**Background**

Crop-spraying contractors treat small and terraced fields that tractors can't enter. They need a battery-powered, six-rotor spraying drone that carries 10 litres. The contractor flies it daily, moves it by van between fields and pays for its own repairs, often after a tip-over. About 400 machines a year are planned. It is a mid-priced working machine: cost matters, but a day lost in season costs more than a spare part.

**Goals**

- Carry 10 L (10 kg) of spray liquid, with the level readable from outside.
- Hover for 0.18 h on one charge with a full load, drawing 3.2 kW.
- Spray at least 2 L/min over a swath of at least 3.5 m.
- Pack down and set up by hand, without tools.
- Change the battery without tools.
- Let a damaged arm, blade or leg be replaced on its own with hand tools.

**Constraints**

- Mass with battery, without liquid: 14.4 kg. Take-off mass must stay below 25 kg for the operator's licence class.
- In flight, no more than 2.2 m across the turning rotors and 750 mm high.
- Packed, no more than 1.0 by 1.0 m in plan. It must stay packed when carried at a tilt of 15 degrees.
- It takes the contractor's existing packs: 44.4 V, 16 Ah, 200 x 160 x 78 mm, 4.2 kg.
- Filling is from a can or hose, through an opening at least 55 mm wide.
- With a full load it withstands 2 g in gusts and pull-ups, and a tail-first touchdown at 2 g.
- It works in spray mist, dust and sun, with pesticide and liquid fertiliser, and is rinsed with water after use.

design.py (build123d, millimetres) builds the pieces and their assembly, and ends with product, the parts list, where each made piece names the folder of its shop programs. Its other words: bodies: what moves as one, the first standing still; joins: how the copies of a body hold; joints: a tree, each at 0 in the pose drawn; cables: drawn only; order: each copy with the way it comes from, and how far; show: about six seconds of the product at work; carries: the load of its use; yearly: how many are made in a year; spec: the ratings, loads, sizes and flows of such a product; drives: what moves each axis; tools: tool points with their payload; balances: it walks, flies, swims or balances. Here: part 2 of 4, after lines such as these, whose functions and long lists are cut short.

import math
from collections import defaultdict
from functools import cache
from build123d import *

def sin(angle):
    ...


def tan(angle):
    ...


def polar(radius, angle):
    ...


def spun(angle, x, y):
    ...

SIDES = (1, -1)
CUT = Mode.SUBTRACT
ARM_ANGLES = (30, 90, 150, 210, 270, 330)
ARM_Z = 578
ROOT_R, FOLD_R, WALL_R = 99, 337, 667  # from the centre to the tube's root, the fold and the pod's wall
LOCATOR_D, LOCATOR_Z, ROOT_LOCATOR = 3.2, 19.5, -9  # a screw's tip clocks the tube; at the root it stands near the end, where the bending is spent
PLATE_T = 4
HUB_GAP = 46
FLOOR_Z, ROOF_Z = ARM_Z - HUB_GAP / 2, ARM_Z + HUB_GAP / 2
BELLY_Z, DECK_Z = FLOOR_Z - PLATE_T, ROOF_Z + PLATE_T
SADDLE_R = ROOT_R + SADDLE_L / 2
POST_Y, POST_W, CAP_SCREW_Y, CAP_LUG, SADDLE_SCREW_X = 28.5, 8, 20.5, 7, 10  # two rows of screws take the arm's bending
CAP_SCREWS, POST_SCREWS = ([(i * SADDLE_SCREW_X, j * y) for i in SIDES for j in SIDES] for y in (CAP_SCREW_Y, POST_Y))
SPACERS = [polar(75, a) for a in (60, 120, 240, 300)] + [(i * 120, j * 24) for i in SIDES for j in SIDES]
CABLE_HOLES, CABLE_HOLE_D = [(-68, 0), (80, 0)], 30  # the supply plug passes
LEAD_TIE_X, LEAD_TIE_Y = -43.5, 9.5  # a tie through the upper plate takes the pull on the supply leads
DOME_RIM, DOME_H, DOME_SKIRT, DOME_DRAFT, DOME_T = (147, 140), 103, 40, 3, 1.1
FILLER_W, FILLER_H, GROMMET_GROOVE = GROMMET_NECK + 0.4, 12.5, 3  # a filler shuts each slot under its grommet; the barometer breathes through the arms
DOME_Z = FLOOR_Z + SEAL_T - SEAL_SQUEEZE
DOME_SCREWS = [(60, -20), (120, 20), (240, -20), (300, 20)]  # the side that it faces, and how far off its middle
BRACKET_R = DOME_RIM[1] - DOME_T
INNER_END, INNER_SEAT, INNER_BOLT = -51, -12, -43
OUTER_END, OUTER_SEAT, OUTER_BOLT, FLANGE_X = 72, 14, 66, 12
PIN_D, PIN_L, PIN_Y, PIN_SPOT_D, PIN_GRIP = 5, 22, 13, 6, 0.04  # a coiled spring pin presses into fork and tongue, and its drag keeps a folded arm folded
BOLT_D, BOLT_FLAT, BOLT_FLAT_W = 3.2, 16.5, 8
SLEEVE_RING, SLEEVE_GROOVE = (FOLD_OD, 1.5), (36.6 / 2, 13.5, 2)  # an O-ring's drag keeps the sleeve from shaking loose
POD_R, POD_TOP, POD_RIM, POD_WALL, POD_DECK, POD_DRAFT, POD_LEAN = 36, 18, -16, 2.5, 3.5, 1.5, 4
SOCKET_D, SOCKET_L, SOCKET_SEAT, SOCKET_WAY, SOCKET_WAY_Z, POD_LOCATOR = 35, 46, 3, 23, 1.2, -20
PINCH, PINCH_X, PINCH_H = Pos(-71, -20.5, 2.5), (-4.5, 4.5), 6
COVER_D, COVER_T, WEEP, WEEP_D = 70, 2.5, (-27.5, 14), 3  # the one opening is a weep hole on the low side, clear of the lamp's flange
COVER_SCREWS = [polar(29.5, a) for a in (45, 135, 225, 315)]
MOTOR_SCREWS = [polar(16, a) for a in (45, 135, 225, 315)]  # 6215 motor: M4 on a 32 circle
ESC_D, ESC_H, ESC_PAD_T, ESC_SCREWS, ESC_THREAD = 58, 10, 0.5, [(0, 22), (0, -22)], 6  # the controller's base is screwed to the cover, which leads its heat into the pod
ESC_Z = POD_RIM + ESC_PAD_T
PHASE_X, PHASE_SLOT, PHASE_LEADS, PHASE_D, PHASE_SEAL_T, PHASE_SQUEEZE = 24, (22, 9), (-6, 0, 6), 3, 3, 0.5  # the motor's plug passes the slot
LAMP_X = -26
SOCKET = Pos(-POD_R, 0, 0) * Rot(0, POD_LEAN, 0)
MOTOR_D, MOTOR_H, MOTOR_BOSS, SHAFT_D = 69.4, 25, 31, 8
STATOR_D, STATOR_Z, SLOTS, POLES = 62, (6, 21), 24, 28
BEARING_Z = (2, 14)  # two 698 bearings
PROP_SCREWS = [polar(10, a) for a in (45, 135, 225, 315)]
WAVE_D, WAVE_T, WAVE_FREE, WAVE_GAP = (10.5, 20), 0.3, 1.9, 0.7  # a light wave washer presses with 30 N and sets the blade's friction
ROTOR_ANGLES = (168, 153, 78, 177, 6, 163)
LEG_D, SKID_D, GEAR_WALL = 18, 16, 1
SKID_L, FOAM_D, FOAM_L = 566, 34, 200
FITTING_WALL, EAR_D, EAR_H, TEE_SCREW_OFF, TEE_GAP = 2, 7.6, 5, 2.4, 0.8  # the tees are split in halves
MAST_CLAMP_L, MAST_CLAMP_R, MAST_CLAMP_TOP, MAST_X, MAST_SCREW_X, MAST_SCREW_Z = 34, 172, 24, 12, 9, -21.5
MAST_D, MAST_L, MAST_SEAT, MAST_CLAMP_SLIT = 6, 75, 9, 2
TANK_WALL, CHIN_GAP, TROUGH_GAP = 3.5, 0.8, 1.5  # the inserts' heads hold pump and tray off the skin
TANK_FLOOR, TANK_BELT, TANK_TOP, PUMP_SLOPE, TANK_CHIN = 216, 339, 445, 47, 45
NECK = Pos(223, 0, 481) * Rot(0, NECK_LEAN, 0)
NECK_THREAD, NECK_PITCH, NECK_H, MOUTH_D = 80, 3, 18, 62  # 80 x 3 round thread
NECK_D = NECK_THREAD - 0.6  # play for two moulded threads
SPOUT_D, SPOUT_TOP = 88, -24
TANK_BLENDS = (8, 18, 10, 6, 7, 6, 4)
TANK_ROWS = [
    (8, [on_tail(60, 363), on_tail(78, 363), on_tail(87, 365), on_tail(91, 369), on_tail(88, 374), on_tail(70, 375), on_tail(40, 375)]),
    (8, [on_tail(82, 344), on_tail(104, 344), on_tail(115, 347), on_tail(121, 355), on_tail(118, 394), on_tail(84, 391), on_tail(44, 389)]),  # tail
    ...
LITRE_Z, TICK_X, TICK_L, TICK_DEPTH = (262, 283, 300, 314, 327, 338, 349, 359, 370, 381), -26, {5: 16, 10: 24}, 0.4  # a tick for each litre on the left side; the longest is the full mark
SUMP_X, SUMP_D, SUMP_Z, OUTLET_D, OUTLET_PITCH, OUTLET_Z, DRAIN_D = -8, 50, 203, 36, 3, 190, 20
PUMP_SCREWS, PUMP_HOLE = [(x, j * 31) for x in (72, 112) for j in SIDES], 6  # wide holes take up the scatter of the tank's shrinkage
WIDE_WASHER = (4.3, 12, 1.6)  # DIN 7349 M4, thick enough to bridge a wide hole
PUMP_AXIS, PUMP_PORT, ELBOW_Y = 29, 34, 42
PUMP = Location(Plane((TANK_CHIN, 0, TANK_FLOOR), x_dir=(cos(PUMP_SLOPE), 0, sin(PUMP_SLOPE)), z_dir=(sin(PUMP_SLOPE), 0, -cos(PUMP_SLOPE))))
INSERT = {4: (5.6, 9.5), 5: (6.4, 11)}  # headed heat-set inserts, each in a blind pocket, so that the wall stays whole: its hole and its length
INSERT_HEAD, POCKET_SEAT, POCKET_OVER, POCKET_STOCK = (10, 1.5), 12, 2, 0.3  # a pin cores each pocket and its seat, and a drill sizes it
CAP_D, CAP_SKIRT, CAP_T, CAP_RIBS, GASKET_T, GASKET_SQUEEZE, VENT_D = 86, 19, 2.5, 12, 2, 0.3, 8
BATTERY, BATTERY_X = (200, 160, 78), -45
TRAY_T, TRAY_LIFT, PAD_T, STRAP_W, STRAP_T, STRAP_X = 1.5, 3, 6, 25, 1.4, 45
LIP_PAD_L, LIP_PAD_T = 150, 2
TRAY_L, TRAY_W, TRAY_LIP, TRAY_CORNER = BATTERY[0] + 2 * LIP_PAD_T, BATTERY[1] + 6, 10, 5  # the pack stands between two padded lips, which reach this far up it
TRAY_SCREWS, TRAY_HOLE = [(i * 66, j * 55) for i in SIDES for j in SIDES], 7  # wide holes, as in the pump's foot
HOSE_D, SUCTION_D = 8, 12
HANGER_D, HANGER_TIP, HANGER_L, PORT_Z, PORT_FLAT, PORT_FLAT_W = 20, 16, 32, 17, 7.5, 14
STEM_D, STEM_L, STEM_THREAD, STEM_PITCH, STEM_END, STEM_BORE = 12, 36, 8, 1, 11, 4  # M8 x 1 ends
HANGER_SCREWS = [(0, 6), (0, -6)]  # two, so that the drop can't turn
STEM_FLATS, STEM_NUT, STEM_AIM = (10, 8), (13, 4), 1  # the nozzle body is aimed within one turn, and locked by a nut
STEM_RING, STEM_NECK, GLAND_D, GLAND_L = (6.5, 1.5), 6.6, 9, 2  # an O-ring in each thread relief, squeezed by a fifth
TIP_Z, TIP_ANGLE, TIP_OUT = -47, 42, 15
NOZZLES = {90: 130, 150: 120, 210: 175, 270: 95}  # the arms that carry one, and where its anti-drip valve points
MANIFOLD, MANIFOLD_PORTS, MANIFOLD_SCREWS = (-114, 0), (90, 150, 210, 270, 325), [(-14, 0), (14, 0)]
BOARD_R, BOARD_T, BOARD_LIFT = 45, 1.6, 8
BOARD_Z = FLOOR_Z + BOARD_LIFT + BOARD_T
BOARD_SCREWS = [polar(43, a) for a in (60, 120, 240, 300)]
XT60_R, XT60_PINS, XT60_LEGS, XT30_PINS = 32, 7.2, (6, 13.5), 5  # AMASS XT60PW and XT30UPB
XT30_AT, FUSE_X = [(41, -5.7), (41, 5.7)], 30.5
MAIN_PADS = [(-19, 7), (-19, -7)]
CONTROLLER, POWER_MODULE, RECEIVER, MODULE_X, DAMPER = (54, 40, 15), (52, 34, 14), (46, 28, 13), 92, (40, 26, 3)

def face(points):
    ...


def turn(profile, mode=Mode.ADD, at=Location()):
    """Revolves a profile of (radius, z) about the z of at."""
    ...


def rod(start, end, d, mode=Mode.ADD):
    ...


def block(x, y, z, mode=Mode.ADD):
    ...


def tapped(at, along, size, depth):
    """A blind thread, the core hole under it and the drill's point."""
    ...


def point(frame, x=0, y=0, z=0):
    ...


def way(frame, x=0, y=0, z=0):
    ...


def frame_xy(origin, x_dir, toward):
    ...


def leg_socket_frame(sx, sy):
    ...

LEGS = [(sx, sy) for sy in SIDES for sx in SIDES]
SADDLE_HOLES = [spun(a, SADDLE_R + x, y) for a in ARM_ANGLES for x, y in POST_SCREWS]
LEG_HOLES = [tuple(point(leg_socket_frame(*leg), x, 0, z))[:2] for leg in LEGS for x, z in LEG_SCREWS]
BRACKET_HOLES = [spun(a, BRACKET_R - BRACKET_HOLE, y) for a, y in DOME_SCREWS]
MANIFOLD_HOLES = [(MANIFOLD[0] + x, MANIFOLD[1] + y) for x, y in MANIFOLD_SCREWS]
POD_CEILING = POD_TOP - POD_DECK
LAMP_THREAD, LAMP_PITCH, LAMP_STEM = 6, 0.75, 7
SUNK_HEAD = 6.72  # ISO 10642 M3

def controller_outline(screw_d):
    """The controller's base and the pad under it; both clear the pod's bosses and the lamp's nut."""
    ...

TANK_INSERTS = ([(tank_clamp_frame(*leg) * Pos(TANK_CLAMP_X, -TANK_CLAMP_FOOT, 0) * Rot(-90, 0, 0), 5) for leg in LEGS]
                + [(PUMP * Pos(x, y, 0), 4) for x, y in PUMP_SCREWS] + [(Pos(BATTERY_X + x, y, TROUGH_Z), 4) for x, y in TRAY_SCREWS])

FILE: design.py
def faired(corners, blends, closed, steps):
    """Points on a cubic spline that follows a line of corners, and rounds each one over its blend."""
    poles, count = [], len(corners)
    for k in range(count - (not closed)):
        a, b = corners[k], corners[(k + 1) % count]
        poles += [p + (q - p) * min(blend / (q - p).length, 0.25) for p, q, blend in ((a, b, blends[k]), (b, a, blends[(k + 1) % count]))]
    poles = poles[-3:] + poles if closed else [corners[0] * 2 - poles[0], corners[0], *poles, corners[-1], corners[-1] * 2 - poles[-1]]
    points = [(a * (1 - t) ** 3 + b * (4 - 3 * t * t * (2 - t)) + c * (4 - 3 * (1 - t) ** 2 * (1 + t)) + d * t ** 3) / 6
              for a, b, c, d in zip(poles, poles[1:], poles[2:], poles[3:]) for t in (n / steps for n in range(steps))]
    return points if closed else points + [corners[-1]]


@cache
def tank_rings(steps):
    """The skin as rings of points, from the tail to the filler."""
    rings = [faired([Vector(x, j * y, z) for j in SIDES for x, y, z in corners[::j]], TANK_BLENDS + TANK_BLENDS[::-1], True, 2) for _, corners in TANK_ROWS]
    return list(zip(*[faired(line, [blend for blend, _ in TANK_ROWS], False, steps) for line in zip(*rings)]))


def tank_skin(wall=0.0, steps=4):
    """Body and spout, lofted band by band; with wall, that far inside the skin."""
    rings, wires = tank_rings(steps), []
    for k, ring in enumerate(rings):
        points = []
        for n, p in enumerate(ring):
            along = rings[k + 1][n] - rings[max(k - 1, 0)][n] if k + 1 < len(rings) else way(NECK, z=1)
            points.append(p + along.cross(ring[(n + 1) % len(ring)] - ring[n - 1]).normalized() * wall)
        wires.append(Wire([Edge.make_spline(points, periodic=True, parameters=list(range(len(ring) + 1)))]))
    bands = [Shell.make_loft(wires[k:k + steps + 1]).face() for k in range(0, len(wires) - 1, steps)]
    return Solid(Shell([Face(wires[0]), *bands, Face(wires[-1])]))


def tank_body(wall=0.0):
    """The tank's outside, or with wall the room in it."""
    w, lip = wall, 2 - wall / 7
    with BuildPart() as part:
        add(tank_skin(w))
        turn([(0, SPOUT_TOP + 2), (NECK_D / 2 - w, SPOUT_TOP + 2), (NECK_D / 2 - w, -lip - w), (NECK_D / 2 - lip - w, -w), (0, -w)], at=NECK)
        turn([(0, TANK_FLOOR + 6), (SUMP_D / 2 + 4 - w * 1.1, TANK_FLOOR + 6), (SUMP_D / 2 - 3 - w * 0.8, SUMP_Z + 3 + w * 0.6), (OUTLET_D / 2 - w, SUMP_Z - 1 + w * 0.4),
              (OUTLET_D / 2 - w, OUTLET_Z + lip + w), (OUTLET_D / 2 - lip - w, OUTLET_Z + w), (0, OUTLET_Z + w)], at=Pos(SUMP_X, 0, 0))
    return part.part


def pocket_depth(size):
    return INSERT[size][1] + POCKET_OVER


def insert_pocket(size, stock):
    """The seat for the head and the hole under it; the insert's face lies at z = 0."""
    r, seat, floor = (INSERT[size][0] - stock) / 2, -INSERT_HEAD[1], -pocket_depth(size)
    with BuildPart() as part:
        turn([(0, 1), (POCKET_SEAT / 2 + 3, 1), (POCKET_SEAT / 2, seat), (r, seat), (r, floor), (0, floor - r / tan(59))])
    return part.part


def insert_boss(size):
    """The wall melts on round each core pin too, and closes the pocket in."""
    r, root, floor = (INSERT[size][0] - POCKET_STOCK) / 2, -INSERT_HEAD[1] - TANK_WALL - 1, -pocket_depth(size)
    with BuildPart() as part:
        turn([(0, root + 3), (r + 2 * TANK_WALL, root + 3), (r + TANK_WALL, root), (r + TANK_WALL, floor - TANK_WALL * tan(59 / 2)), (0, floor - r / tan(59) - TANK_WALL / sin(59))])
        fillet(part.edges().filter_by(GeomType.CIRCLE).sort_by(Axis.Z)[0], TANK_WALL)
    return part.part


def litre_ticks(body):
    ticks = []
    for litres, z in enumerate(LITRE_Z, 1):
        on, out = max(body.find_intersection_points(Axis((TICK_X, 0, z), (0, 1, 0))), key=lambda hit: hit[0].Y)
        length = TICK_L.get(litres, 8)
        ticks.append(Solid.make_cylinder(1, length, Plane(on + out * (1 - TICK_DEPTH) - Vector(length / 2, 0), z_dir=(1, 0, 0))))
    return ticks


def tank_outside(stock=0.0):
    """With stock, as the mould and its core pins form it."""
    body, pockets = tank_body(), [at * insert_pocket(size, stock) for at, size in TANK_INSERTS]
    with BuildPart() as part:
        add(body)
        add(pockets + litre_ticks(body), mode=CUT)
    return part.part


def tank_room():
    room, bosses = tank_body(TANK_WALL), [at * insert_boss(size) for at, size in TANK_INSERTS]
    with BuildPart() as part:
        add(room)
        add(bosses, mode=CUT)
        rod(point(NECK), point(NECK, z=-TANK_WALL - 1), MOUTH_D)
        rod((SUMP_X, 0, OUTLET_Z), (SUMP_X, 0, OUTLET_Z + TANK_WALL + 1), DRAIN_D)
    return part.part


@cache
def make_tank():
    """The outer and the inner skin, knitted together at the filler and at the drain."""
    skins = [tank_outside().faces(), tank_room().faces()]
    ends, mouths = [[skin.filter_by(GeomType.PLANE).sort_by_distance(p)[0] for p in (point(NECK), (SUMP_X, 0, OUTLET_Z))] for skin in skins]
    rims = [Face(end.outer_wire(), [mouth.outer_wire()]) for end, mouth in zip(ends, mouths)]
    with BuildPart() as part:
        add(Solid(Shell([face for skin in skins for face in skin if face not in ends + mouths] + rims)))
    return part.part


@cache
def make_filler_cap():
    with BuildPart() as part:
        turn([(VENT_D / 2, 0), (NECK_THREAD / 2, 0), (NECK_THREAD / 2 + 0.18, -CAP_SKIRT), (CAP_D / 2, -CAP_SKIRT), (CAP_D / 2 - 0.4, CAP_T), (VENT_D / 2, CAP_T)])
        fillet(part.edges().group_by(Axis.Z)[-1].sort_by(SortBy.RADIUS)[-1], 2)
        with PolarLocations(CAP_D / 2 - 0.6, CAP_RIBS) as ribs:
            places = ribs.locations
        for at in places:
            turn([(0, -CAP_SKIRT), (2.2, -CAP_SKIRT), (1.8, -1), (0.8, 0), (0, 0)], at=at)
        block((CAP_D / 2, CAP_D / 2 + 1.6), (-1, 1), (-CAP_SKIRT, 1.6 - CAP_SKIRT))  # the gate's land
    return part.part


def gasket_outline():
    with BuildSketch() as outline:
        Circle(NECK_THREAD / 2 + 0.2)
        Circle(MOUTH_D / 2, mode=CUT)
    return outline.sketch


@cache
def make_cap_gasket():
    with BuildPart() as part:
        extrude(gasket_outline(), GASKET_T)
    return part.part


TRAY_H = TRAY_T + PAD_T + TRAY_LIP


def tray_openings():
    """Windows under the pack, notches for the straps, and screw holes."""
    with BuildSketch() as openings:
        with GridLocations(62, 1, 3, 1):
            RectangleRounded(52, 70, 8)
        with Locations(*[(i * STRAP_X, j * (BATTERY[1] / 2 + 5)) for i in SIDES for j in SIDES]):
            RectangleRounded(STRAP_W + 7, 10, 3)
        with Locations(*TRAY_SCREWS):
            Circle(TRAY_HOLE / 2)
    return openings.sketch


@cache
def make_battery_tray():
    with BuildPart() as part:
        with BuildSketch(Plane.XZ):
            with Locations((0, TRAY_H)):
                RectangleRounded(TRAY_L + 2 * TRAY_T, 2 * TRAY_H, 2 * TRAY_T)
                RectangleRounded(TRAY_L, 2 * (TRAY_H - TRAY_T), TRAY_T, mode=CUT)
                Rectangle(2 * TRAY_L, TRAY_H, align=(Align.CENTER, Align.MIN), mode=CUT)
        extrude(amount=TRAY_W / 2, both=True)
        fillet(part.edges().filter_by(Axis.X).group_by(Axis.Z)[-1], TRAY_CORNER)
        extrude(tray_openings(), TRAY_T, mode=CUT)
    return part.part


def pad_outline():
    with BuildSketch() as outline:
        RectangleRounded(BATTERY[0] - 10, 30, 4)
        with Locations(*[(x, 0) for x, y in TRAY_SCREWS if y > 0]):
            Circle(WIDE_WASHER[1] / 2 + 2, mode=CUT)
    return outline.sketch


@cache
def make_battery_pad():
    with BuildPart() as part:
        extrude(pad_outline(), PAD_T)
    return part.part


def lip_pad_outline():
    with BuildSketch() as outline:
        RectangleRounded(TRAY_LIP, LIP_PAD_L, 2)
    return outline.sketch


@cache
def make_lip_pad():
    with BuildPart() as part:
        extrude(lip_pad_outline(), LIP_PAD_T)
    return part.part


# ---------------------------------------------------------------- nozzle drops and boards

HANGER_OUTSIDE = [(HANGER_D / 2 - 0.5, 0), (HANGER_D / 2, -0.5), (HANGER_D / 2, -8), (HANGER_TIP / 2, 0.5 - HANGER_L), (HANGER_TIP / 2 - 0.5, -HANGER_L)]
HANGER_THREAD, HANGER_BORE_L = 12.5, 18
HANGER_TAPS = [((x, y, 0), (0, 0, -1), 3, 6.5) for x, y in HANGER_SCREWS]


@cache
def make_nozzle_hanger():
    core = (STEM_THREAD - STEM_PITCH) / 2
    with BuildPart() as part:
        turn([(0, 0), *HANGER_OUTSIDE, (0, -HANGER_L)])
        turn([(0, 0), (STEM_THREAD / 2, 0), (STEM_THREAD / 2, HANGER_THREAD), (core, HANGER_THREAD), (core, HANGER_BORE_L), (0, HANGER_BORE_L + core / tan(59))], CUT, Pos(0, 0, -HANGER_L))
        rod((0, 0, -HANGER_L), (0, 0, GLAND_L - HANGER_L), GLAND_D, CUT)
        for hole in HANGER_TAPS:
            tapped(*hole)
        block((-PORT_FLAT, -12), (-10, 10), (-PORT_Z - PORT_FLAT_W / 2, -PORT_Z + PORT_FLAT_W / 2), CUT)
        rod((-PORT_FLAT, 0, -PORT_Z), (0, 0, -PORT_Z), 5, CUT)
    return part.part


# Each end, measured from the stem's middle: its shoulder and its reliefs. The lower end has a second thread, for the locknut
STEM_TIP, STEM_SEAT = STEM_L / 2 + STEM_END, STEM_L / 2 - STEM_NUT[1] - STEM_AIM - GLAND_L
STEM_ENDS = {1: (STEM_L / 2, [(STEM_L / 2 + GLAND_L, STEM_L / 2)]),
             -1: (STEM_SEAT, [(STEM_L / 2 + GLAND_L + STEM_AIM / 2, STEM_L / 2 - STEM_AIM / 2), (STEM_SEAT + GLAND_L, STEM_SEAT)])}


def stem_end(side):
    """As turned, from the tip to the shoulder."""
    shoulder, r = STEM_ENDS[side][0], STEM_THREAD / 2
    return [(r - 0.7, side * STEM_TIP), (r, side * (STEM_TIP - 0.7)), (r, side * shoulder), (STEM_D / 2, side * shoulder)]


@cache
def make_nozzle_stem():
    with BuildPart() as part:
        turn([(STEM_BORE / 2, STEM_TIP), *stem_end(1), *stem_end(-1)[::-1], (STEM_BORE / 2, -STEM_TIP)])
        for side, (_, reliefs) in STEM_ENDS.items():
            for start, end in reliefs:
                turn([(STEM_NECK / 2, side * start), (STEM_D, side * start), (STEM_D, side * end), (STEM_NECK / 2, side * end)], CUT)
            block((-STEM_D, STEM_D), (side * STEM_FLATS[0] / 2, side * STEM_D), (-STEM_SEAT, STEM_FLATS[1] - STEM_SEAT), CUT)
    return part.part


XT60_HOLE, XT60_SLOT, XT30_HOLE, MAIN_HOLE, BOARD_HOLE = 2.7, (1.7, 0.6), 1.9, 5, 3.2
XT60_PADS = [[spun(a, XT60_R, j * XT60_PINS / 2) for j in SIDES] for a in ARM_ANGLES]
XT30_PADS = [[(x, y - j * math.copysign(XT30_PINS / 2, y)) for j in SIDES] for x, y in XT30_AT]


def board_outline():
    with BuildSketch() as outline:
        RegularPolygon(BOARD_R, 6, major_radius=False)
        fillet(outline.vertices(), 6)
    return outline.sketch


@cache
def make_distribution_board():
    with BuildPart() as part:
        extrude(board_outline(), BOARD_T)
        for d, places in ((BOARD_HOLE, BOARD_SCREWS), (MAIN_HOLE, MAIN_PADS), (XT60_HOLE, sum(XT60_PADS, [])), (XT30_HOLE, sum(XT30_PADS, []))):
            with Locations(*places):
                Hole(d / 2)
        with BuildSketch():
            with PolarLocations(XT60_R + XT60_LEGS[0], len(ARM_ANGLES), ARM_ANGLES[0]):
                with GridLocations(1, XT60_LEGS[1], 1, 2):
                    SlotOverall(*XT60_SLOT)
        extrude(amount=BOARD_T, mode=CUT)
    return part.part


def damper_outline():
    with BuildSketch() as outline:
        RectangleRounded(*DAMPER[:2], 3)
    return outline.sketch


@cache
def make_damping_pad():
    with BuildPart() as part:
        extrude(damper_outline(), DAMPER[2])
    return part.part


# ---------------------------------------------------------------- bought: fasteners

def hex_socket(top, across, depth):
    with BuildSketch(Plane.XY.offset(top)) as key:
        RegularPolygon(across / 2, 6, major_radius=False)
    extrude(key.sketch, -depth, mode=CUT)


def shank(size, length):
    return [(0, -length), (size * 0.385, -length), (size / 2, size * 0.12 - length), (size / 2, 0)]


@cache
def make_cap_screw(size, length):
    """ISO 4762"""
    head, key = {3: (5.5, 2.5), 4: (7, 3), 5: (8.5, 4)}[size]
    with BuildPart() as part:
        turn(shank(size, length) + [(head / 2, 0), (head / 2, size * 0.9), (head * 0.45, size), (0, size)])
        hex_socket(size, key, size * 0.55)
    return part.part


@cache
def make_button_screw(size, length):
    """ISO 7380"""
    head, high, key = {3: (5.7, 1.65, 2), 4: (7.6, 2.2, 2.5)}[size]
    with BuildPart() as part:
        turn(shank(size, length) + [(head / 2, 0), (head / 2, high * 0.15), (head * 0.455, high * 0.4), (head * 0.35, high * 0.75), (head * 0.21, high), (0, high)])
        hex_socket(high, key, high * 0.6)
    return part.part


@cache
def make_sunk_screw(length):
    """ISO 10642 M3"""
    with BuildPart() as part:
        turn(shank(3, length)[:3] + [(1.5, 1.5 - SUNK_HEAD / 2), (SUNK_HEAD / 2, 0), (0, 0)])
        hex_socket(0, 2, 1.1)
    return part.part


@cache
def make_set_screw(size, length):
    """ISO 4026"""
    with BuildPart() as part:
        turn(shank(size, length) + [(0, 0)])
        hex_socket(0, size / 2, size * 0.6)
    return part.part


@cache
def make_thin_nut(size, across, high):
    """ISO 4035"""
    with BuildPart() as part:
        with BuildSketch():
            RegularPolygon(across / 2, 6, major_radius=False)
        extrude(amount=high)
        Hole(size / 2)
    return part.part


@cache
def make_o_ring(bore, cord):
    with BuildPart() as part:
        Torus((bore + cord) / 2, cord / 2)
    return part.part


@cache
def make_locknut():
    """ISO 10511 M3"""
    size, across, hexagon, high = 3, 5.5, 2.4, 4
    with BuildPart() as part:
        with BuildSketch():
            RegularPolygon(across / 2, 6, major_radius=False)
        extrude(amount=hexagon)
        turn([(0, hexagon), (across * 0.47, hexagon), (across * 0.4, high), (0, high)])
        Hole(size / 2)
    return part.part


@cache
def make_wave_washer(into=0.1):
    """One wave, as fitted: its crown and its tips stand a tenth into what they press on."""
    bore, outside = (d / 2 for d in WAVE_D)
    radius = outside ** 2 / (2 * (WAVE_GAP + 2 * into - WAVE_T))
    with BuildPart() as part:
        with BuildSketch(Plane.XZ):
            with Locations((0, radius - into)):
                Circle(radius)
                Circle(radius - WAVE_T, mode=CUT)
        extrude(amount=2 * outside, both=True)
        turn([(bore, -1), (outside, -1), (outside, WAVE_FREE), (bore, WAVE_FREE)], Mode.INTERSECT)
    return part.part


@cache
def make_ring(bore, outside, high):
    """A washer or a plain spacer."""
    with BuildPart() as part:
        turn([(bore / 2, 0), (outside / 2, 0), (outside / 2, high), (bore / 2, high)])
    return part.part


@cache
def make_tank_insert(size):
    (hole, length), (head, high) = INSERT[size], INSERT_HEAD
    r = hole / 2 + PLUG_GRIP
    with BuildPart() as part:
        turn([(size / 2, 0), (head / 2, 0), (head / 2, -high), (r, -high), (r, 1 - length), (r - 0.3, -length), (size / 2, -length)])
    return part.part


@cache
def make_fold_pin():
    """ISO 8750, as squeezed into its holes"""
    with BuildPart() as part:
        Cylinder((PIN_D + PIN_GRIP) / 2, PIN_L, align=(Align.CENTER, Align.CENTER, Align.MIN))
        chamfer(part.edges().filter_by(GeomType.CIRCLE), 0.4)
        Hole(PIN_D / 2 - 1)
    return part.part


@cache
def make_board_spacer():
    with BuildPart() as part:
        with BuildSketch():
            RegularPolygon(2.5, 6, major_radius=False)
        extrude(amount=BOARD_LIFT)
        Hole(1.5)
    return part.part


@cache
def make_grommet(bore, neck, flange, groove, lip):
    """The groove is centred on z = 0."""
    half = [(neck / 2, groove / 2), (flange / 2, groove / 2), (flange / 2, groove / 2 + lip / 2), (flange / 2 - lip / 2, groove / 2 + lip), (bore / 2, groove / 2 + lip)]
    with BuildPart() as part:
        turn(half + [(r, -z) for r, z in half[::-1]])
    return part.part


@cache
def make_blind_grommet(leads):
    """Its membrane is pierced for the leads, and grips them."""
    ring = make_grommet(CABLE_HOLE_D - 5, CABLE_HOLE_D + 0.2, CABLE_HOLE_D + 4, PLATE_T, 2)
    with BuildPart() as part:
        add(ring)
        Cylinder(CABLE_HOLE_D / 2 - 2, 2)
        for x, y, d in leads:
            rod((x, y, -1), (x, y, 1), d, CUT)
    return part.part


@cache
def make_skid_plug():
    with BuildPart() as part:
        turn([(0, -10), (SKID_D / 2 - GEAR_WALL - 0.5, -10), (SKID_D / 2 - GEAR_WALL + 0.1, -9), (SKID_D / 2 - GEAR_WALL + 0.1, 0), (FOAM_D / 2 - 2, 0), (FOAM_D / 2 - 2, 1), (FOAM_D / 2 - 4, 2), (0, 2)])
    return part.part


@cache
def make_cable_tie(tube_d):
    """Drawn tight round a tube along z and a hose that lies on its +x side."""
    apart = (tube_d + HOSE_D) / 2 + 0.3
    flank = math.degrees(math.acos((tube_d - HOSE_D - 0.4) / 2 / apart))
    with BuildPart() as part:
        for grow, mode in ((1, Mode.ADD), (0, CUT)):
            (x0, y0), (x1, y1) = polar(tube_d / 2 + grow, flank), polar(HOSE_D / 2 + 0.2 + grow, flank)
            with BuildSketch():
                with BuildLine():
                    ThreePointArc((x0, y0), (-tube_d / 2 - grow, 0), (x0, -y0))
                    Line((x0, -y0), (apart + x1, -y1))
                    ThreePointArc((apart + x1, -y1), (apart + HOSE_D / 2 + 0.2 + grow, 0), (apart + x1, y1))
                    Line((apart + x1, y1), (x0, y0))
                make_face()
            extrude(amount=2, both=True, mode=mode)
        block((-2.5, 2.5), (tube_d / 2 + 0.5, tube_d / 2 + 4.5), (-2.8, 2.8))
    return part.part


LEAD_D = 6
LEAD_Z = ROOF_Z - LEAD_D / 2 - 0.2


@cache
def make_lead_tie():
    """Through two holes of the upper plate, whose top is z = 0, and round both supply leads under it."""
    high = PLATE_T + LEAD_D + 0.4
    with BuildPart() as part:
        with BuildSketch(Plane.YZ):
            with Locations((0, -high / 2)):
                RectangleRounded(2 * LEAD_TIE_Y + 1, high + 2, 1.5)
                RectangleRounded(2 * LEAD_TIE_Y - 1, high, 0.5, mode=CUT)
        extrude(amount=1.25, both=True)
        block((-2.2, 2.2), (3, 7.5), (0.5, 4))
    return part.part


# ---------------------------------------------------------------- bought: the 6215 motor

@cache
def make_motor_base():
    with BuildPart() as part:
        turn([(9.5, 0), (MOTOR_D / 2 - 0.5, 0), (MOTOR_D / 2, 0.5), (MOTOR_D / 2, 3.4), (19.5, 3.4), (19.5, STATOR_Z[0]), (19, STATOR_Z[0]), (19, STATOR_Z[1]), (9.5, STATOR_Z[1]),
              (9.5, BEARING_Z[1]), (8, BEARING_Z[1]), (8, BEARING_Z[0] + 6), (9.5, BEARING_Z[0] + 6)])
        with BuildSketch():
            with PolarLocations(PHASE_X + 1.5, 8):
                SlotOverall(16, 9, rotation=90)
        extrude(amount=3.4, mode=CUT)
        for x, y in MOTOR_SCREWS:
            tapped((x, y, 0), (0, 0, 1), 4, 8)
    return part.part


@cache
def make_motor_bearing():
    with BuildPart() as part:
        turn([(4, 0), (5.7, 0), (5.7, 0.4), (8.2, 0.4), (8.2, 0), (9.5, 0), (9.5, 6), (8.2, 6), (8.2, 5.6), (5.7, 5.6), (5.7, 6), (4, 6)])
    return part.part


@cache
def make_motor_stator():
    with BuildPart() as part:
        with BuildSketch(Plane.XY.offset(STATOR_Z[0])):
            Circle(STATOR_D / 2)
            with PolarLocations(0, SLOTS, start_angle=180 / SLOTS):
                Polygon((21.5, -1.5), (29.5, -2.55), (30, -0.9), (32, -0.9), (32, 0.9), (30, 0.9), (29.5, 2.55), (21.5, 1.5), align=None, mode=CUT)
            Circle(19, mode=CUT)
        extrude(amount=STATOR_Z[1] - STATOR_Z[0])
    return part.part


@cache
def make_motor_winding():
    """A coil round each tooth, on the ring of leads that joins them."""
    high, middle = STATOR_Z[1] - STATOR_Z[0], sum(STATOR_Z) / 2
    with BuildPart() as coil:
        with BuildSketch(Plane.YZ.offset(22.2)):
            with Locations((0, middle)):
                RectangleRounded(5.6, high + 3.2, 1.6)
                Rectangle(2.8, high, mode=CUT)
        extrude(amount=6.6)
    with BuildPart() as part:
        turn([(22.8, STATOR_Z[0] - 2.1), (25.2, STATOR_Z[0] - 2.1), (25.2, STATOR_Z[0] - 1), (22.8, STATOR_Z[0] - 1)])
        with PolarLocations(0, SLOTS):
            add(coil.part)
    return part.part


@cache
def make_motor_magnets():
    with BuildPart() as part:
        with BuildSketch(Plane.XY.offset(STATOR_Z[0])):
            Circle(MOTOR_D / 2 - 1.3)
            Circle(STATOR_D / 2 + 0.4, mode=CUT)
            with PolarLocations(STATOR_D / 2 + 1, POLES):
                Rectangle(2, 1.4, mode=CUT)
        extrude(amount=STATOR_Z[1] - STATOR_Z[0])
    return part.part


@cache
def make_motor_bell():
    """Can, vented top and propeller boss on the shaft, whose end screw holds it down against lift."""
    r, top, shaft = MOTOR_D / 2, BEARING_Z[1] + 6, SHAFT_D / 2 - 0.02
    with BuildPart() as part:
        turn([(0, 0.4), (5.5, 0.4), (5.5, BEARING_Z[0] - 0.05), (shaft, BEARING_Z[0] - 0.05), (shaft, top), (5.5, top), (5.5, 22), (15, 22), (16, 23.2), (r - 1.3, 23.2), (r - 1.3, 4.2), (r, 4.2),
              (r, 12.5), (r - 0.3, 13), (r, 13.5), (r, MOTOR_H - 1.5), (r - 1.5, MOTOR_H), (17, MOTOR_H), (15, MOTOR_BOSS), (shaft, MOTOR_BOSS), (shaft, MOTOR_BOSS + 2), (shaft - 0.5, MOTOR_BOSS + 2.5), (0, MOTOR_BOSS + 2.5)])
        with BuildSketch(Plane.XY.offset(22.5)):
            with PolarLocations(25, 10, start_angle=18):
                SlotOverall(12, 6, rotation=25)
        extrude(amount=3, mode=CUT)
        for x, y in PROP_SCREWS:
            rod((x, y, MOTOR_BOSS), (x, y, 23), 3, CUT)
    return part.part

# ---------------------------------------------------------------- bought: electrics

@cache
def make_lamp():
    with BuildPart() as part:
        turn([(0, LAMP_STEM), (LAMP_THREAD / 2, LAMP_STEM), (LAMP_THREAD / 2, 0), (11, 0), (11, -9), (0, -9)])
        fillet(part.edges().group_by(Axis.Z)[0], 7)
    return part.part


XT60, PLUG_GRIP = (15.5, 8.2), 0.02


def xt_outline(plane, width, high, shrink=0.0):
    """AMASS XT section, keyed by two cut corners at the minus pole, which lies toward -x."""
    w, h, key = width / 2 - shrink, high / 2 - shrink, high * 0.3
    return plane * face([(w, -h), (w, h), (key - w, h), (-w, h - key), (-w, key - h), (key - w, -h)])


@cache
def make_arm_socket():
    """Two contact pins and two retaining legs go through the board."""
    tips, (x, y) = -XT60[1] / 2 - BOARD_T - 1, XT60_LEGS
    with BuildPart() as part:
        extrude(xt_outline(Plane.YZ.offset(-3), *XT60), 16)
        for j in SIDES:
            rod((0, j * XT60_PINS / 2, 0), (0, j * XT60_PINS / 2, tips), XT60_HOLE - 0.1)
            block((x - 0.6, x + 0.6), (j * y / 2 - 0.2, j * y / 2 + 0.2), (tips, 0))
        extrude(xt_outline(Plane.YZ.offset(6), *XT60, 0.9), 7, mode=CUT)
    return part.part


@cache
def make_arm_plug():
    with BuildPart() as part:
        extrude(xt_outline(Plane.YZ.offset(6), *XT60, 0.9 - PLUG_GRIP), 7)
        extrude(xt_outline(Plane.YZ.offset(13), *XT60), 14)
    return part.part


MR60, MR60_PINS = (20.5, 8), 6.7


def mr_outline(x, shrink=0.0):
    with BuildSketch(Plane.YZ.offset(x)) as outline:
        SlotOverall(MR60[0] - 2 * shrink, MR60[1] - 2 * shrink)
    return outline.sketch


@cache
def make_phase_plug():
    with BuildPart() as part:
        extrude(mr_outline(3, 0.9 - PLUG_GRIP), 6)
        extrude(mr_outline(9), 14)
    return part.part


ESC_SUPPLY, ESC_PHASE = Pos(19, -9, ESC_H + XT60[1] / 2) * Rot(0, 0, 180), Pos(13, 10, ESC_H + MR60[1] / 2) * Rot(0, 0, 180)
ESC_SIGNAL, ESC_LAMP, ESC_OVER = (-8, -23, ESC_H - 3), (-8, 23, ESC_H - 3), 25


@cache
def make_speed_controller():
    """Potted in an aluminium base, to which its transistors are bonded; keyed sockets for supply and motor stand on top, and those for signal and lamp are sunk into it."""
    supply = make_arm_socket()
    with BuildPart() as part:
        extrude(controller_outline(0), ESC_H)
        add(ESC_SUPPLY * supply)
        extrude(ESC_PHASE * mr_outline(-3), 12)
        extrude(ESC_PHASE * mr_outline(3, 0.9), 6, mode=CUT)
        with Locations(ESC_SIGNAL, ESC_LAMP):
            Box(8, 2.6, 4, align=(Align.CENTER, Align.CENTER, Align.MIN), mode=CUT)
        for x, y in ESC_SCREWS:
            rod((x, y, 0), (x, y, ESC_THREAD), 3, CUT)
    return part.part


XT30 = (10.2, 5.2)


@cache
def make_small_socket():
    with BuildPart() as part:
        extrude(xt_outline(Plane.XY, *XT30), 9)
        extrude(xt_outline(Plane.XY.offset(4), *XT30, 0.6), 5, mode=CUT)
    return part.part


@cache
def make_small_plug():
    with BuildPart() as part:
        extrude(xt_outline(Plane.XY.offset(4), *XT30, 0.6 - PLUG_GRIP), 5)
        extrude(xt_outline(Plane.XY.offset(9), *XT30), 7)
    return part.part


MAIN_XT, MAIN_L = (24, 13), 24


@cache
def make_battery_plug():
    with BuildPart() as part:
        extrude(xt_outline(Plane.XY, *MAIN_XT), MAIN_L)
        extrude(xt_outline(Plane.XY, *MAIN_XT, 1.2), 11, mode=CUT)
    return part.part


@cache
def make_supply_plug():
    with BuildPart() as part:
        extrude(xt_outline(Plane.XY, *MAIN_XT), -MAIN_L)
        extrude(xt_outline(Plane.XY, *MAIN_XT, 1.2 - PLUG_GRIP), 11)
    return part.part


def module(size, ribs):
    """A potted case with cooling ribs."""
    length, width, high = size
    with BuildPart() as part:
        with BuildSketch():
            RectangleRounded(length, width, 3)
        extrude(amount=high)
        chamfer(part.edges().group_by(Axis.Z)[-1], 1)
        with Locations((0, 0, high)):
            with GridLocations(4, 1, ribs, 1):
                Box(1.6, width - 10, 2, mode=CUT)
    return part.part


@cache
def make_flight_controller():
    case = module(CONTROLLER, 3)
    with BuildPart() as part:
        add(case)
        with Locations((0, 0, CONTROLLER[2])):
            with GridLocations(CONTROLLER[0] - 14, 4, 2, 7):  # keyed signal sockets
                Box(8, 2.6, 8, mode=CUT)
    return part.part


@cache
def make_power_module():
    return module(POWER_MODULE, 9)


@cache
def make_receiver():
    return module(RECEIVER, 2)


GPS_D, GPS_FOOT = 46, 8


@cache
def make_satellite_antenna():
    with BuildPart() as part:
        Cylinder(GPS_D / 2, 11, align=(Align.CENTER, Align.CENTER, Align.MIN))
        fillet(part.edges().group_by(Axis.Z)[-1], 8)
        turn([(6, 10.4), (6.8, 10.4), (6.8, 12), (6, 12)], CUT)  # the gap round the safety button
    return part.part


@cache
def make_antenna_tray():
    with BuildPart() as part:
        turn([(MAST_D / 2 + 0.05, -GPS_FOOT), (4.8, -GPS_FOOT), (5.5, -4), (GPS_D / 2 - 1, -2), (GPS_D / 2 - 1, 0), (0, 0), (0, -2), (MAST_D / 2 + 0.05, -2)])
    return part.part


@cache
def make_whip_antenna():
    with BuildPart() as part:
        turn([(0, -MAST_SEAT), (MAST_D / 2, -MAST_SEAT), (MAST_D / 2, 0), (4, 0), (4, 10), (2.2, 13), (1.8, 47), (1, 48), (0, 48)])
    return part.part


BATTERY_SKIN, BATTERY_EDGE, BATTERY_LEADS = 1.5, 4, (-14, -10)


@cache
def make_battery_case():
    length, width, high = BATTERY
    with BuildPart() as part:
        Box(length, width, high)
        fillet(part.edges(), BATTERY_EDGE)
        Box(length - 2 * BATTERY_SKIN - 2, width - 2 * BATTERY_SKIN - 2, high - 2 * BATTERY_SKIN, mode=CUT)
        block((-length / 2, 4 - length / 2), (BATTERY_LEADS[0] - 4, BATTERY_LEADS[0] + 4), (BATTERY_LEADS[1] - 10, BATTERY_LEADS[1] + 10), CUT)
    return part.part


@cache
def make_battery_cells():
    """Two stacks of six pouches, their tabs joined by the protection board at the rear."""
    length, width, high = BATTERY[0] - 2 * BATTERY_SKIN - 2, BATTERY[1] - 2 * BATTERY_SKIN - 2, BATTERY[2] - 2 * BATTERY_SKIN
    with BuildPart() as part:
        block((-length / 2, 2 - length / 2), (-width / 2 + 5, width / 2 - 5), (-high / 2 + 2, high / 2 - 2))
        for k in range(6):
            z = (k - 2.5) * (high + 0.6) / 6
            for j in SIDES:
                block((12 - length / 2, length / 2), (j, j * width / 2), (z - (high - 3) / 12, z + (high - 3) / 12))
                block((2 - length / 2, 12 - length / 2), (j * 15, j * 60), (z - 0.3, z + 0.3))
    return part.part


@cache
def make_balance_socket():
    with BuildPart() as part:
        block((-8, 0), (-6, 6), (-12, 12))
        block((-8, -2), (-3, 3), (-10, 10), CUT)
    return part.part


STRAP_H = BATTERY[2] + PAD_T + TRAY_T


@cache
def make_battery_strap():
    with BuildPart() as part:
        with BuildSketch(Plane.YZ):
            RectangleRounded(BATTERY[1] + 2 * STRAP_T, STRAP_H + 2 * STRAP_T, STRAP_T + 0.5)
            RectangleRounded(BATTERY[1], STRAP_H, 0.5, mode=CUT)
        extrude(amount=STRAP_W / 2, both=True)
        block((-STRAP_W / 2 - 3, STRAP_W / 2 + 3), (-BATTERY[1] / 2 - 0.5, -BATTERY[1] / 2 - 4), (14, 26))  # the buckle lies at the side, where a hand reaches it
    return part.part


# ---------------------------------------------------------------- bought: the spray line

PUMP_HEAD, PUMP_END, PUMP_FOOT = (16, 66), 139, 4
PUMP_PLUG, PUMP_PLUG_L = Pos(PUMP_END - 9, 25, PUMP_AXIS) * Rot(-90, 0, 0), 17
HOSE_GRIP = 10


@cache
def make_pump_motor():
    """Case, stator and foot. x runs up the tank's slope, z away from it."""
    along = Pos(0, 0, PUMP_AXIS) * Rot(0, 90, 0)
    with BuildPart() as part:
        turn([(0, PUMP_HEAD[1]), (23, PUMP_HEAD[1]), (23, 124), (24, 124), (24, PUMP_END - 3), (21, PUMP_END), (0, PUMP_END)], at=along)
        with BuildSketch():
            with Locations((92, 0)):
                RectangleRounded(52, 76, 5)
            with Locations(*PUMP_SCREWS):
                Circle(PUMP_HOLE / 2, mode=CUT)
        extrude(amount=PUMP_FOOT)
        block((70, 114), (-13, 13), (PUMP_FOOT, 12))
        rod(point(PUMP_PLUG, z=-3), point(PUMP_PLUG, z=6), 9)
        turn([(0, PUMP_HEAD[1]), (3, PUMP_HEAD[1]), (3, 73), (20, 73), (20, 80), (12.5, 80), (12.5, 112), (20, 112), (20, 119), (3, 119), (3, 126), (0, 126)], CUT, along)
    return part.part


@cache
def make_pump_plug():
    with BuildPart() as part:
        turn([(4.5 - PLUG_GRIP, 0), (6.5, 0), (6.5, 8), (5.5, 9), (5.5, PUMP_PLUG_L), (0, PUMP_PLUG_L), (0, 6), (4.5 - PLUG_GRIP, 6)])
    return part.part


@cache
def make_pump_rotor():
    """Magnet rotor and the eccentric that rocks the diaphragm's wobble plate."""
    along = Pos(0, 0, PUMP_AXIS) * Rot(0, 90, 0)
    with BuildPart() as part:
        turn([(0, 62), (2.98, 62), (2.98, 73.05), (5, 73.05), (5, 80), (12, 80), (12, 112), (5, 112), (5, 118.95), (2.98, 118.95), (2.98, 125), (0, 125)], at=along)
        rod((54, 1.5, PUMP_AXIS), (63, 1.5, PUMP_AXIS), 16)
    return part.part


@cache
def make_pump_head():
    with BuildPart() as part:
        with BuildSketch(Plane.YZ.offset(PUMP_HEAD[0] + 8)):
            with Locations((0, PUMP_AXIS)):
                RectangleRounded(48, 46, 12)
        extrude(amount=PUMP_HEAD[1] - PUMP_HEAD[0] - 8)
        rod((PUMP_HEAD[0], 0, PUMP_AXIS), (PUMP_HEAD[0] + 8, 0, PUMP_AXIS), 28)
        for y in SIDES:
            for z in SIDES:
                rod((PUMP_HEAD[0] + 6, y * 16, PUMP_AXIS + z * 15), (PUMP_HEAD[0] + 8, y * 16, PUMP_AXIS + z * 15), 6)
        rod((PUMP_PORT, -32, PUMP_AXIS), (PUMP_PORT, 32, PUMP_AXIS), 16)
        rod((PUMP_PORT, -32, PUMP_AXIS), (PUMP_PORT, 32, PUMP_AXIS), 10 - 2 * PLUG_GRIP, CUT)
        rod((PUMP_PORT - 4, 0, PUMP_AXIS), (PUMP_PORT + 12, 0, PUMP_AXIS), 32, CUT)
        rod((50, 0, PUMP_AXIS), (PUMP_HEAD[1], 0, PUMP_AXIS), 34, CUT)
    return part.part


def push_in(at, hose, length, bore):
    """A push-in port along the x of at, with its release collar, the collet that bites into the hose, and the stop."""
    along = at * Rot(0, 90, 0)
    turn([(0, 0), (hose / 2 + 2.5, 0), (hose / 2 + 2.5, length - 3), (hose / 2 + 1, length - 3), (hose / 2 + 1, length - 1.5), (hose / 2 + 3, length - 1.5), (hose / 2 + 3, length), (0, length)], at=along)
    turn([(0, 0), (bore / 2, 0), (bore / 2, length - HOSE_GRIP), (hose / 2 - 0.15, length - HOSE_GRIP), (hose / 2 - 0.15, length - 0.6), (hose / 2 + 0.4, length), (0, length)], CUT, along)


ELBOW_L = 22


@cache
def make_pump_elbow(hose):
    """The stem points along -z into the pump, the hose leaves along x."""
    with BuildPart() as part:
        turn([(0, -18), (5, -18), (5, -10), (7.5, -10), (7.5, 0), (0, 0)])
        Sphere(hose / 2 + 4)
        push_in(Location(), hose, ELBOW_L, hose - 3)
        rod((0, 0, -18), (0, 0, 3), 7, CUT)
    return part.part


OUTLET_DROP, OUTLET_L, OUTLET_ANGLE = 12.5, 26, -38


@cache
def make_tank_outlet():
    """Screw cap with its seal, strainer and elbow; z = 0 is the end of the tank's neck."""
    with BuildPart() as part:
        turn([(0, -OUTLET_DROP - 9), (7, -OUTLET_DROP - 9), (9.5, -OUTLET_DROP - 6), (9.5, -3), (OUTLET_D / 2 + 2, -3), (OUTLET_D / 2 + 3, -2), (OUTLET_D / 2 + 3, 10), (OUTLET_D / 2, 10), (OUTLET_D / 2, 0), (8, 0), (8, 30), (0, 30)])
        with PolarLocations(OUTLET_D / 2 + 3, 10):
            with Locations((0, 0, 4)):
                Box(2, 3, 10)
        push_in(Pos(0, 0, -OUTLET_DROP), SUCTION_D, OUTLET_L, SUCTION_D - 3)
        rod((0, 0, -OUTLET_DROP - 6), (0, 0, 28), 12, CUT)
        for z in range(6, 27, 4):
            for j in SIDES:
                block((-9, 9), (j * 2, j * 9), (z - 0.6, z + 0.6), CUT)
    return part.part


METER, METER_L = Pos(-6, 44, 178), 30


@cache
def make_flow_meter():
    with BuildPart() as part:
        turn([(0, -8), (14, -8), (15, -7), (15, 9), (11, 9), (11, 13), (0, 13)])
        for a in (0, 180):
            push_in(Rot(0, 0, a), HOSE_D, METER_L, HOSE_D - 3)
        rod((0, 0, -5), (0, 0, 5), 22, CUT)
    return part.part


MANIFOLD_H, MANIFOLD_L, MANIFOLD_Z, MANIFOLD_THREAD = 18, 36, -11, 8


@cache
def make_manifold():
    with BuildPart() as part:
        turn([(0, 0), (20, 0), (20, -MANIFOLD_H), (18, -MANIFOLD_H - 2), (0, -MANIFOLD_H - 2)])
        for a in MANIFOLD_PORTS:
            push_in(Rot(0, 0, a) * Pos(12, 0, MANIFOLD_Z), HOSE_D, MANIFOLD_L - 12, 5)
        for a in MANIFOLD_PORTS:
            rod((*polar(6, a), MANIFOLD_Z), (*polar(14, a), MANIFOLD_Z), 5, CUT)
        rod((0, 0, MANIFOLD_Z - 4), (0, 0, MANIFOLD_Z + 4), 18, CUT)
        for x, y in MANIFOLD_SCREWS:
            rod((x, y, 0), (x, y, -MANIFOLD_THREAD), 3, CUT)
    return part.part


FITTING_L = 17


@cache
def make_hose_fitting():
    with BuildPart() as part:
        push_in(Location(), HOSE_D, FITTING_L, 3)
        rod((-3.5, 0, 0), (0, 0, 0), 5)
        rod((-3.5, 0, 0), (0, 0, 0), 3, CUT)
    return part.part


TIP_FRAMES = [Pos(0, 0, TIP_Z) * Rot(j * TIP_ANGLE, 0, 0) * Pos(0, 0, -TIP_OUT) for j in SIDES]


@cache
def make_nozzle_body():
    """Twin outlet with a diaphragm anti-drip valve toward +x."""
    with BuildPart() as part:
        turn([(0, 0), (8.5, 0), (8.5, -9), (7, -10), (7, -30), (8.5, -31), (8.5, TIP_Z + 4), (0, TIP_Z + 4)])
        turn([(0, 0), (6, 0), (6, 11), (11.5, 11), (11.5, 20), (10, 21), (6, 21), (6, 26), (0, 26)], at=Pos(0, 0, -18) * Rot(0, 90, 0))
        with Locations((0, 0, TIP_Z)):
            Sphere(10)
        for at in TIP_FRAMES:
            rod((0, 0, TIP_Z), point(at, z=-7), 14)
        rod((0, 0, 0), (0, 0, -STEM_END - 1), STEM_THREAD, CUT)
        rod((0, 0, 0), (0, 0, -GLAND_L), GLAND_D, CUT)
        rod((0, 0, 0), (0, 0, TIP_Z - 1), 5, CUT)
        turn([(0, 0), (2, 0), (2, 13), (8, 13), (8, 16), (0, 16)], CUT, Pos(0, 0, -18) * Rot(0, 90, 0))
        for at in TIP_FRAMES:
            rod((0, 0, TIP_Z), point(at, z=-7), 4, CUT)
    return part.part


@cache
def make_nozzle_tip():
    """A winged screw cap round a 110-degree flat fan tip."""
    with BuildPart() as part:
        turn([(7, 0), (9.5, 0), (11.5, -2), (11.5, -12), (9, -15), (5, -15), (4, -20), (0.6, -20), (0.6, -17), (2, -15), (2, -7), (7, -7)])
        for i in SIDES:
            block((i * 10.5, i * 15), (-1.5, 1.5), (-12, -2))
        extrude(face([(-6, 0, -18), (-6, 1, -20.5), (-6, -1, -20.5)]), 12, dir=(1, 0, 0), mode=CUT)
    return part.part


@cache
def make_cap_vent():
    with BuildPart() as part:
        turn([(1, -2), (VENT_D / 2 + 0.4, -1), (VENT_D / 2 + 0.4, 0), (VENT_D / 2, 0), (VENT_D / 2, CAP_T), (6, CAP_T), (6, CAP_T + 4), (5, CAP_T + 5), (1, CAP_T + 5)])
    return part.part


def hose(d, start, end):
    """From the stop in one push-in port to the stop in another; each is a frame at the port's mouth, x outward."""
    a, b = start.position, end.position
    with BuildPart() as part:
        with BuildLine() as path:
            Line(point(start, -HOSE_GRIP), a)
            Bezier(a, point(start, (b - a).length * 0.38), point(end, (b - a).length * 0.38), b)
            Line(b, point(end, -HOSE_GRIP))
        with BuildSketch(Plane(point(start, -HOSE_GRIP), z_dir=way(start, 1))):
            Circle(d / 2)
            Circle(d / 2 - 1.5, mode=CUT)
        sweep(path=path.line)
    return part.part


OUTLET = Pos(SUMP_X, 0, OUTLET_Z) * Rot(0, 0, OUTLET_ANGLE)
ELBOWS = {j: PUMP * frame_xy((PUMP_PORT, -j * ELBOW_Y, PUMP_AXIS), (-1, 0, 0), (0, 0, -j)) for j in SIDES}


@cache
def make_suction_hose():
    return hose(SUCTION_D, OUTLET * Pos(OUTLET_L, 0, -OUTLET_DROP), ELBOWS[-1] * Pos(ELBOW_L, 0, 0))


@cache
def make_delivery_hose():
    return hose(HOSE_D, METER * Pos(METER_L, 0, 0), ELBOWS[1] * Pos(ELBOW_L, 0, 0))


# ---------------------------------------------------------------- where each copy sits, in the order of assembly

AT, BODIES, JOINS, ORDER = defaultdict(list), defaultdict(list), [], []
UP, DOWN = Vector(0, 0, 1), Vector(0, 0, -1)
FLIP = Rot(180, 0, 0)


def copy(piece, at, body="frame"):
    AT[piece].append(at)
    BODIES[body].append(name := f"{piece}-{len(AT[piece])}")
    return name


def numbers(vector, digits=2):
    return [round(v, digits) + 0.0 for v in vector]


def put(steps, names, toward=None, travel=None, **words):
    steps.append({"put": [names] if isinstance(names, str) else names, **({"from": numbers(toward, 5), "travel": travel} if toward else {}), **words})
    return names


def fit(steps, piece, places, toward=None, travel=None, body="frame", **words):
    """Copies of one piece that go in together; from their own +z, as screws do, if no other way is given."""
    places = places if isinstance(places, list) else [places]
    names = [copy(piece, at, body) for at in places]
    put(steps, names, toward or way(places[0], z=1), travel or 40, **words)
    return names[0] if len(names) == 1 else names


def begin(piece, at, body="frame"):
    name = copy(piece, at, body)
    return [{"put": [name]}], name


def mount(steps, group, group_steps, toward, travel):
    ORDER.append({"group": group, "steps": group_steps})
    put(steps, "@" + group, toward, travel)


def join(how, first, *others):
    JOINS.extend([first, other, how] for other in others)


def under_hub(holes):
    return [Pos(x, y, BELLY_Z) * FLIP for x, y in holes]


def on_plane(holes, z, at=Location()):
    return [at * Pos(x, y, z) for x, y in holes]


ARMS = [Rot(0, 0, a) * Pos(0, 0, ARM_Z) for a in ARM_ANGLES]
FOLDS = [arm * Pos(FOLD_R, 0, 0) for arm in ARMS]
PODS = [arm * Pos(WALL_R, 0, 0) * Rot(0, -POD_LEAN, 0) * Pos(POD_R, 0, 0) for arm in ARMS]
ROTORS = [pod * Pos(0, 0, POD_TOP) * Rot(0, 0, a) for pod, a in zip(PODS, ROTOR_ANGLES)]
PORTS = [pod * Pos(-PORT_FLAT, 0, POD_RIM - COVER_T - PORT_Z) * Rot(0, 0, 180) for pod in PODS]
MAST_CLAMPS = {330: ARMS[5] * Pos(MAST_CLAMP_R, 0, 0), 150: ARMS[2] * Pos(MAST_CLAMP_R, 0, 0) * Rot(0, 0, 180)}
GPS = MAST_CLAMPS[330] * Pos(MAST_X, 0, MAST_CLAMP_TOP - MAST_SEAT + MAST_L + 2)
WHIP = MAST_CLAMPS[150] * Pos(MAST_X, 0, MAST_CLAMP_TOP)
# Screws in metal go in with thread locker. Clamps are held by hand and drawn tight last, and each cable is pulled in before its room is closed
STEPS, LOWER = begin("Lower plate", Pos(0, 0, BELLY_Z))

# The lower plate and all that stands on it
for piece, at in zip(("Supply grommet", "Cable grommet"), on_plane(CABLE_HOLES, BELLY_Z + PLATE_T / 2)):
    join("press", LOWER, fit(STEPS, piece, at))
SADDLES = fit(STEPS, "Root saddle", [arm * Pos(SADDLE_R, 0, 0) for arm in ARMS])
fit(STEPS, "Button screw M4x10", under_hub(SADDLE_HOLES))
LEG_SOCKETS = dict(zip(LEGS, fit(STEPS, "Leg socket", [leg_socket_frame(*leg) for leg in LEGS], DOWN, 50)))
fit(STEPS, "Button screw M3x8", on_plane(LEG_HOLES, FLOOR_Z))
fit(STEPS, "Hub spacer", on_plane(SPACERS, ARM_Z))
fit(STEPS, "Dome bracket", [Rot(0, 0, a) * Pos(BRACKET_R, y, FLOOR_Z) for a, y in DOME_SCREWS])
fit(STEPS, "Board spacer", on_plane(BOARD_SCREWS, FLOOR_Z))
fit(STEPS, "Button screw M3x10", under_hub(SPACERS))
fit(STEPS, "Manifold", Pos(*MANIFOLD, BELLY_Z), DOWN, 40)
fit(STEPS, "Button screw M3x10", on_plane(MANIFOLD_HOLES, FLOOR_Z))
fit(STEPS, "Button screw M3x8", under_hub(BRACKET_HOLES + BOARD_SCREWS))
join("glue", LOWER, *fit(STEPS, "Dome seal", [Rot(0, 0, a) * Pos(0, 0, FLOOR_Z) for a in range(0, 360, 60)]))
GROMMET_R = DOME_RIM[0] - (ARM_Z - DOME_Z) * tan(DOME_DRAFT) - DOME_T / 2
join("glue", LOWER, *fit(STEPS, "Slot filler", [arm * Location(Plane.YZ.offset(GROMMET_R - GROMMET_GROOVE / 2)) * Pos(0, -HUB_GAP / 2, 0) for arm in ARMS], UP))
steps, BOARD = begin("Distribution board", Pos(0, 0, BOARD_Z - BOARD_T))
XT60_AT = [Rot(0, 0, a) * Pos(XT60_R, 0, BOARD_Z + XT60[1] / 2) for a in ARM_ANGLES]
XT30_FRAMES = [Pos(x, y, BOARD_Z) * Rot(0, 0, math.copysign(90, -y)) for x, y in XT30_AT]
ARM_SOCKETS, SMALL_SOCKETS = fit(steps, "Arm socket", XT60_AT), fit(steps, "Small socket", XT30_FRAMES)
join("solder", BOARD, *ARM_SOCKETS, *SMALL_SOCKETS)
mount(STEPS, "board", steps, UP, 60)
fit(STEPS, "Button screw M3x5", on_plane(BOARD_SCREWS, BOARD_Z))
for socket, plug in zip(SMALL_SOCKETS, fit(STEPS, "Small plug", XT30_FRAMES)):
    join("press", socket, plug)

# Six arms, each built aside with its pod
for k, (angle, arm, fold, pod) in enumerate(zip(ARM_ANGLES, ARMS, FOLDS, PODS), 1):
    body, out, axis = f"arm {k}", way(arm, 1), way(pod, z=1)
    motor, rotor = pod * Pos(0, 0, POD_TOP), ROTORS[k - 1]
    pod_steps, casting = begin("Motor pod", pod, body)
    join("press", casting, fit(pod_steps, "Phase seal", pod * Pos(PHASE_X, 0, POD_CEILING), body=body))
    fixed = [copy(piece, motor, body) for piece in ("Motor base", "Motor stator", "Motor winding")] + [copy("Motor bearing", motor * Pos(0, 0, z), body) for z in BEARING_Z]
    put(pod_steps, fixed + [copy(piece, rotor, f"rotor {k}") for piece in ("Motor bell", "Motor magnets")], axis, 40)
    fit(pod_steps, "Button screw M4x10", [at * FLIP for at in on_plane(MOTOR_SCREWS, POD_CEILING, pod)], travel=50, body=body)

    # The controller sits on the cover, and is plugged in outside the pod, which the cover closes last
    below, base = pod * Pos(0, 0, POD_RIM - COVER_T), pod * Pos(0, 0, ESC_Z)
    cover_steps, _ = begin("Pod cover", below, body)
    fit(cover_steps, "Lamp", below * Pos(LAMP_X, 0, 0), -axis, 20, body)
    fit(cover_steps, "Lamp nut", below * Pos(LAMP_X, 0, COVER_T), body=body)
    if angle in NOZZLES:
        fit(cover_steps, "Nozzle hanger", below, -axis, 20, body)
        fit(cover_steps, "Sunk screw M3x8", on_plane(HANGER_SCREWS, COVER_T, below), body=body)
    fit(cover_steps, "Thermal pad", below * Pos(0, 0, COVER_T), body=body)
    controller = fit(cover_steps, "Speed controller", base, body=body)
    fit(cover_steps, "Button screw M3x8", [at * FLIP for at in on_plane(ESC_SCREWS, 0, below)], body=body)
    for piece, at in (("Arm plug", base * ESC_SUPPLY), ("Phase plug", base * ESC_PHASE)):
        join("press", controller, fit(cover_steps, piece, at, way(at, 1), 10, body))

    steps, inner_tube = begin("Inner tube", arm * Pos(ROOT_R, 0, 0))
    join("glue", inner_tube, inner := fit(steps, "Inner socket", fold, out, 60))
    outer = fit(steps, "Outer socket", fold, out, 30, body)
    join("press", inner, fit(steps, "Fold pin", fold * Pos(0, PIN_Y, -PIN_L / 2)))
    sleeve_steps, sleeve = begin("Lock sleeve", fold, f"sleeve {k}")
    join("press", sleeve, fit(sleeve_steps, "Sleeve ring", fold * Pos(SLEEVE_GROOVE[1] + SLEEVE_GROOVE[2] / 2, 0, 0) * Rot(0, 90, 0), out, 10, f"sleeve {k}"))
    mount(steps, f"sleeve {k}", sleeve_steps, out, 110)
    join("glue", outer, outer_tube := fit(steps, "Outer tube", fold * Pos(OUTER_SEAT, 0, 0), out, 80, body))
    for x, owner in ((INNER_BOLT, "frame"), (OUTER_BOLT, body)):
        fit(steps, "Cap screw M3x40", fold * Pos(x, 0, BOLT_FLAT), travel=50, body=owner)
        fit(steps, "Locknut M3", fold * Pos(x, 0, -BOLT_FLAT) * FLIP * Rot(0, 0, 30), body=owner)
    mount(steps, f"pod {k}", pod_steps, out, 60)
    fit(steps, "Button screw M3x6", pod * SOCKET * Pos(POD_LOCATOR, 0, LOCATOR_Z), body=body)
    fit(steps, "Cap screw M3x12", [pod * PINCH * Pos(x, 0, PINCH_H) for x in PINCH_X], body=body)
    join("clamp", casting, outer_tube)
    mount(steps, f"cover {k}", cover_steps, -axis, 35)
    fit(steps, "Button screw M3x8", [at * FLIP for at in on_plane(COVER_SCREWS, 0, below)], body=body)
    if angle in MAST_CLAMPS:
        at = MAST_CLAMPS[angle]
        join("clamp", inner_tube, fit(steps, "Mast clamp", at, -out, 110))
        fit(steps, "Cap screw M3x10", [at * Pos(i * MAST_SCREW_X, -EAR_H, MAST_SCREW_Z) * Rot(90, 0, 0) for i in SIDES])
    join("press", inner_tube, fit(steps, "Arm grommet", arm * Pos(GROMMET_R, 0, 0) * Rot(0, 90, 0), -out, 70))
    mount(STEPS, f"arm {k}", steps, UP, 220)
    seat = arm * Pos(SADDLE_R, 0, 0)
    join("clamp", inner_tube, fit(STEPS, "Root cap", seat), SADDLES[k - 1])
    fit(STEPS, "Button screw M3x6", seat * Pos(ROOT_LOCATOR, 0, LOCATOR_Z))
    fit(STEPS, "Cap screw M4x16", on_plane(CAP_SCREWS, CAP_LUG, seat))
    join("press", ARM_SOCKETS[k - 1], fit(STEPS, "Arm plug", XT60_AT[k - 1], out, 15))

# The upper plate and the electronics
UPPER = fit(STEPS, "Upper plate", Pos(0, 0, ROOF_Z), travel=80)
fit(STEPS, "Button screw M4x10", on_plane(SADDLE_HOLES, DECK_Z))
fit(STEPS, "Button screw M3x10", on_plane(SPACERS, DECK_Z))
join("tie", UPPER, put(STEPS, copy("Lead tie", Pos(LEAD_TIE_X, 0, DECK_Z)), in_place="tied"))
MODULE_Z = DECK_Z + DAMPER[2]
for piece, x in (("Flight controller", 0), ("Power module", MODULE_X), ("Receiver", -MODULE_X)):
    pad = fit(STEPS, "Damping pad", Pos(x, 0, DECK_Z))
    join("glue", pad, UPPER, fit(STEPS, piece, Pos(x, 0, MODULE_Z)))
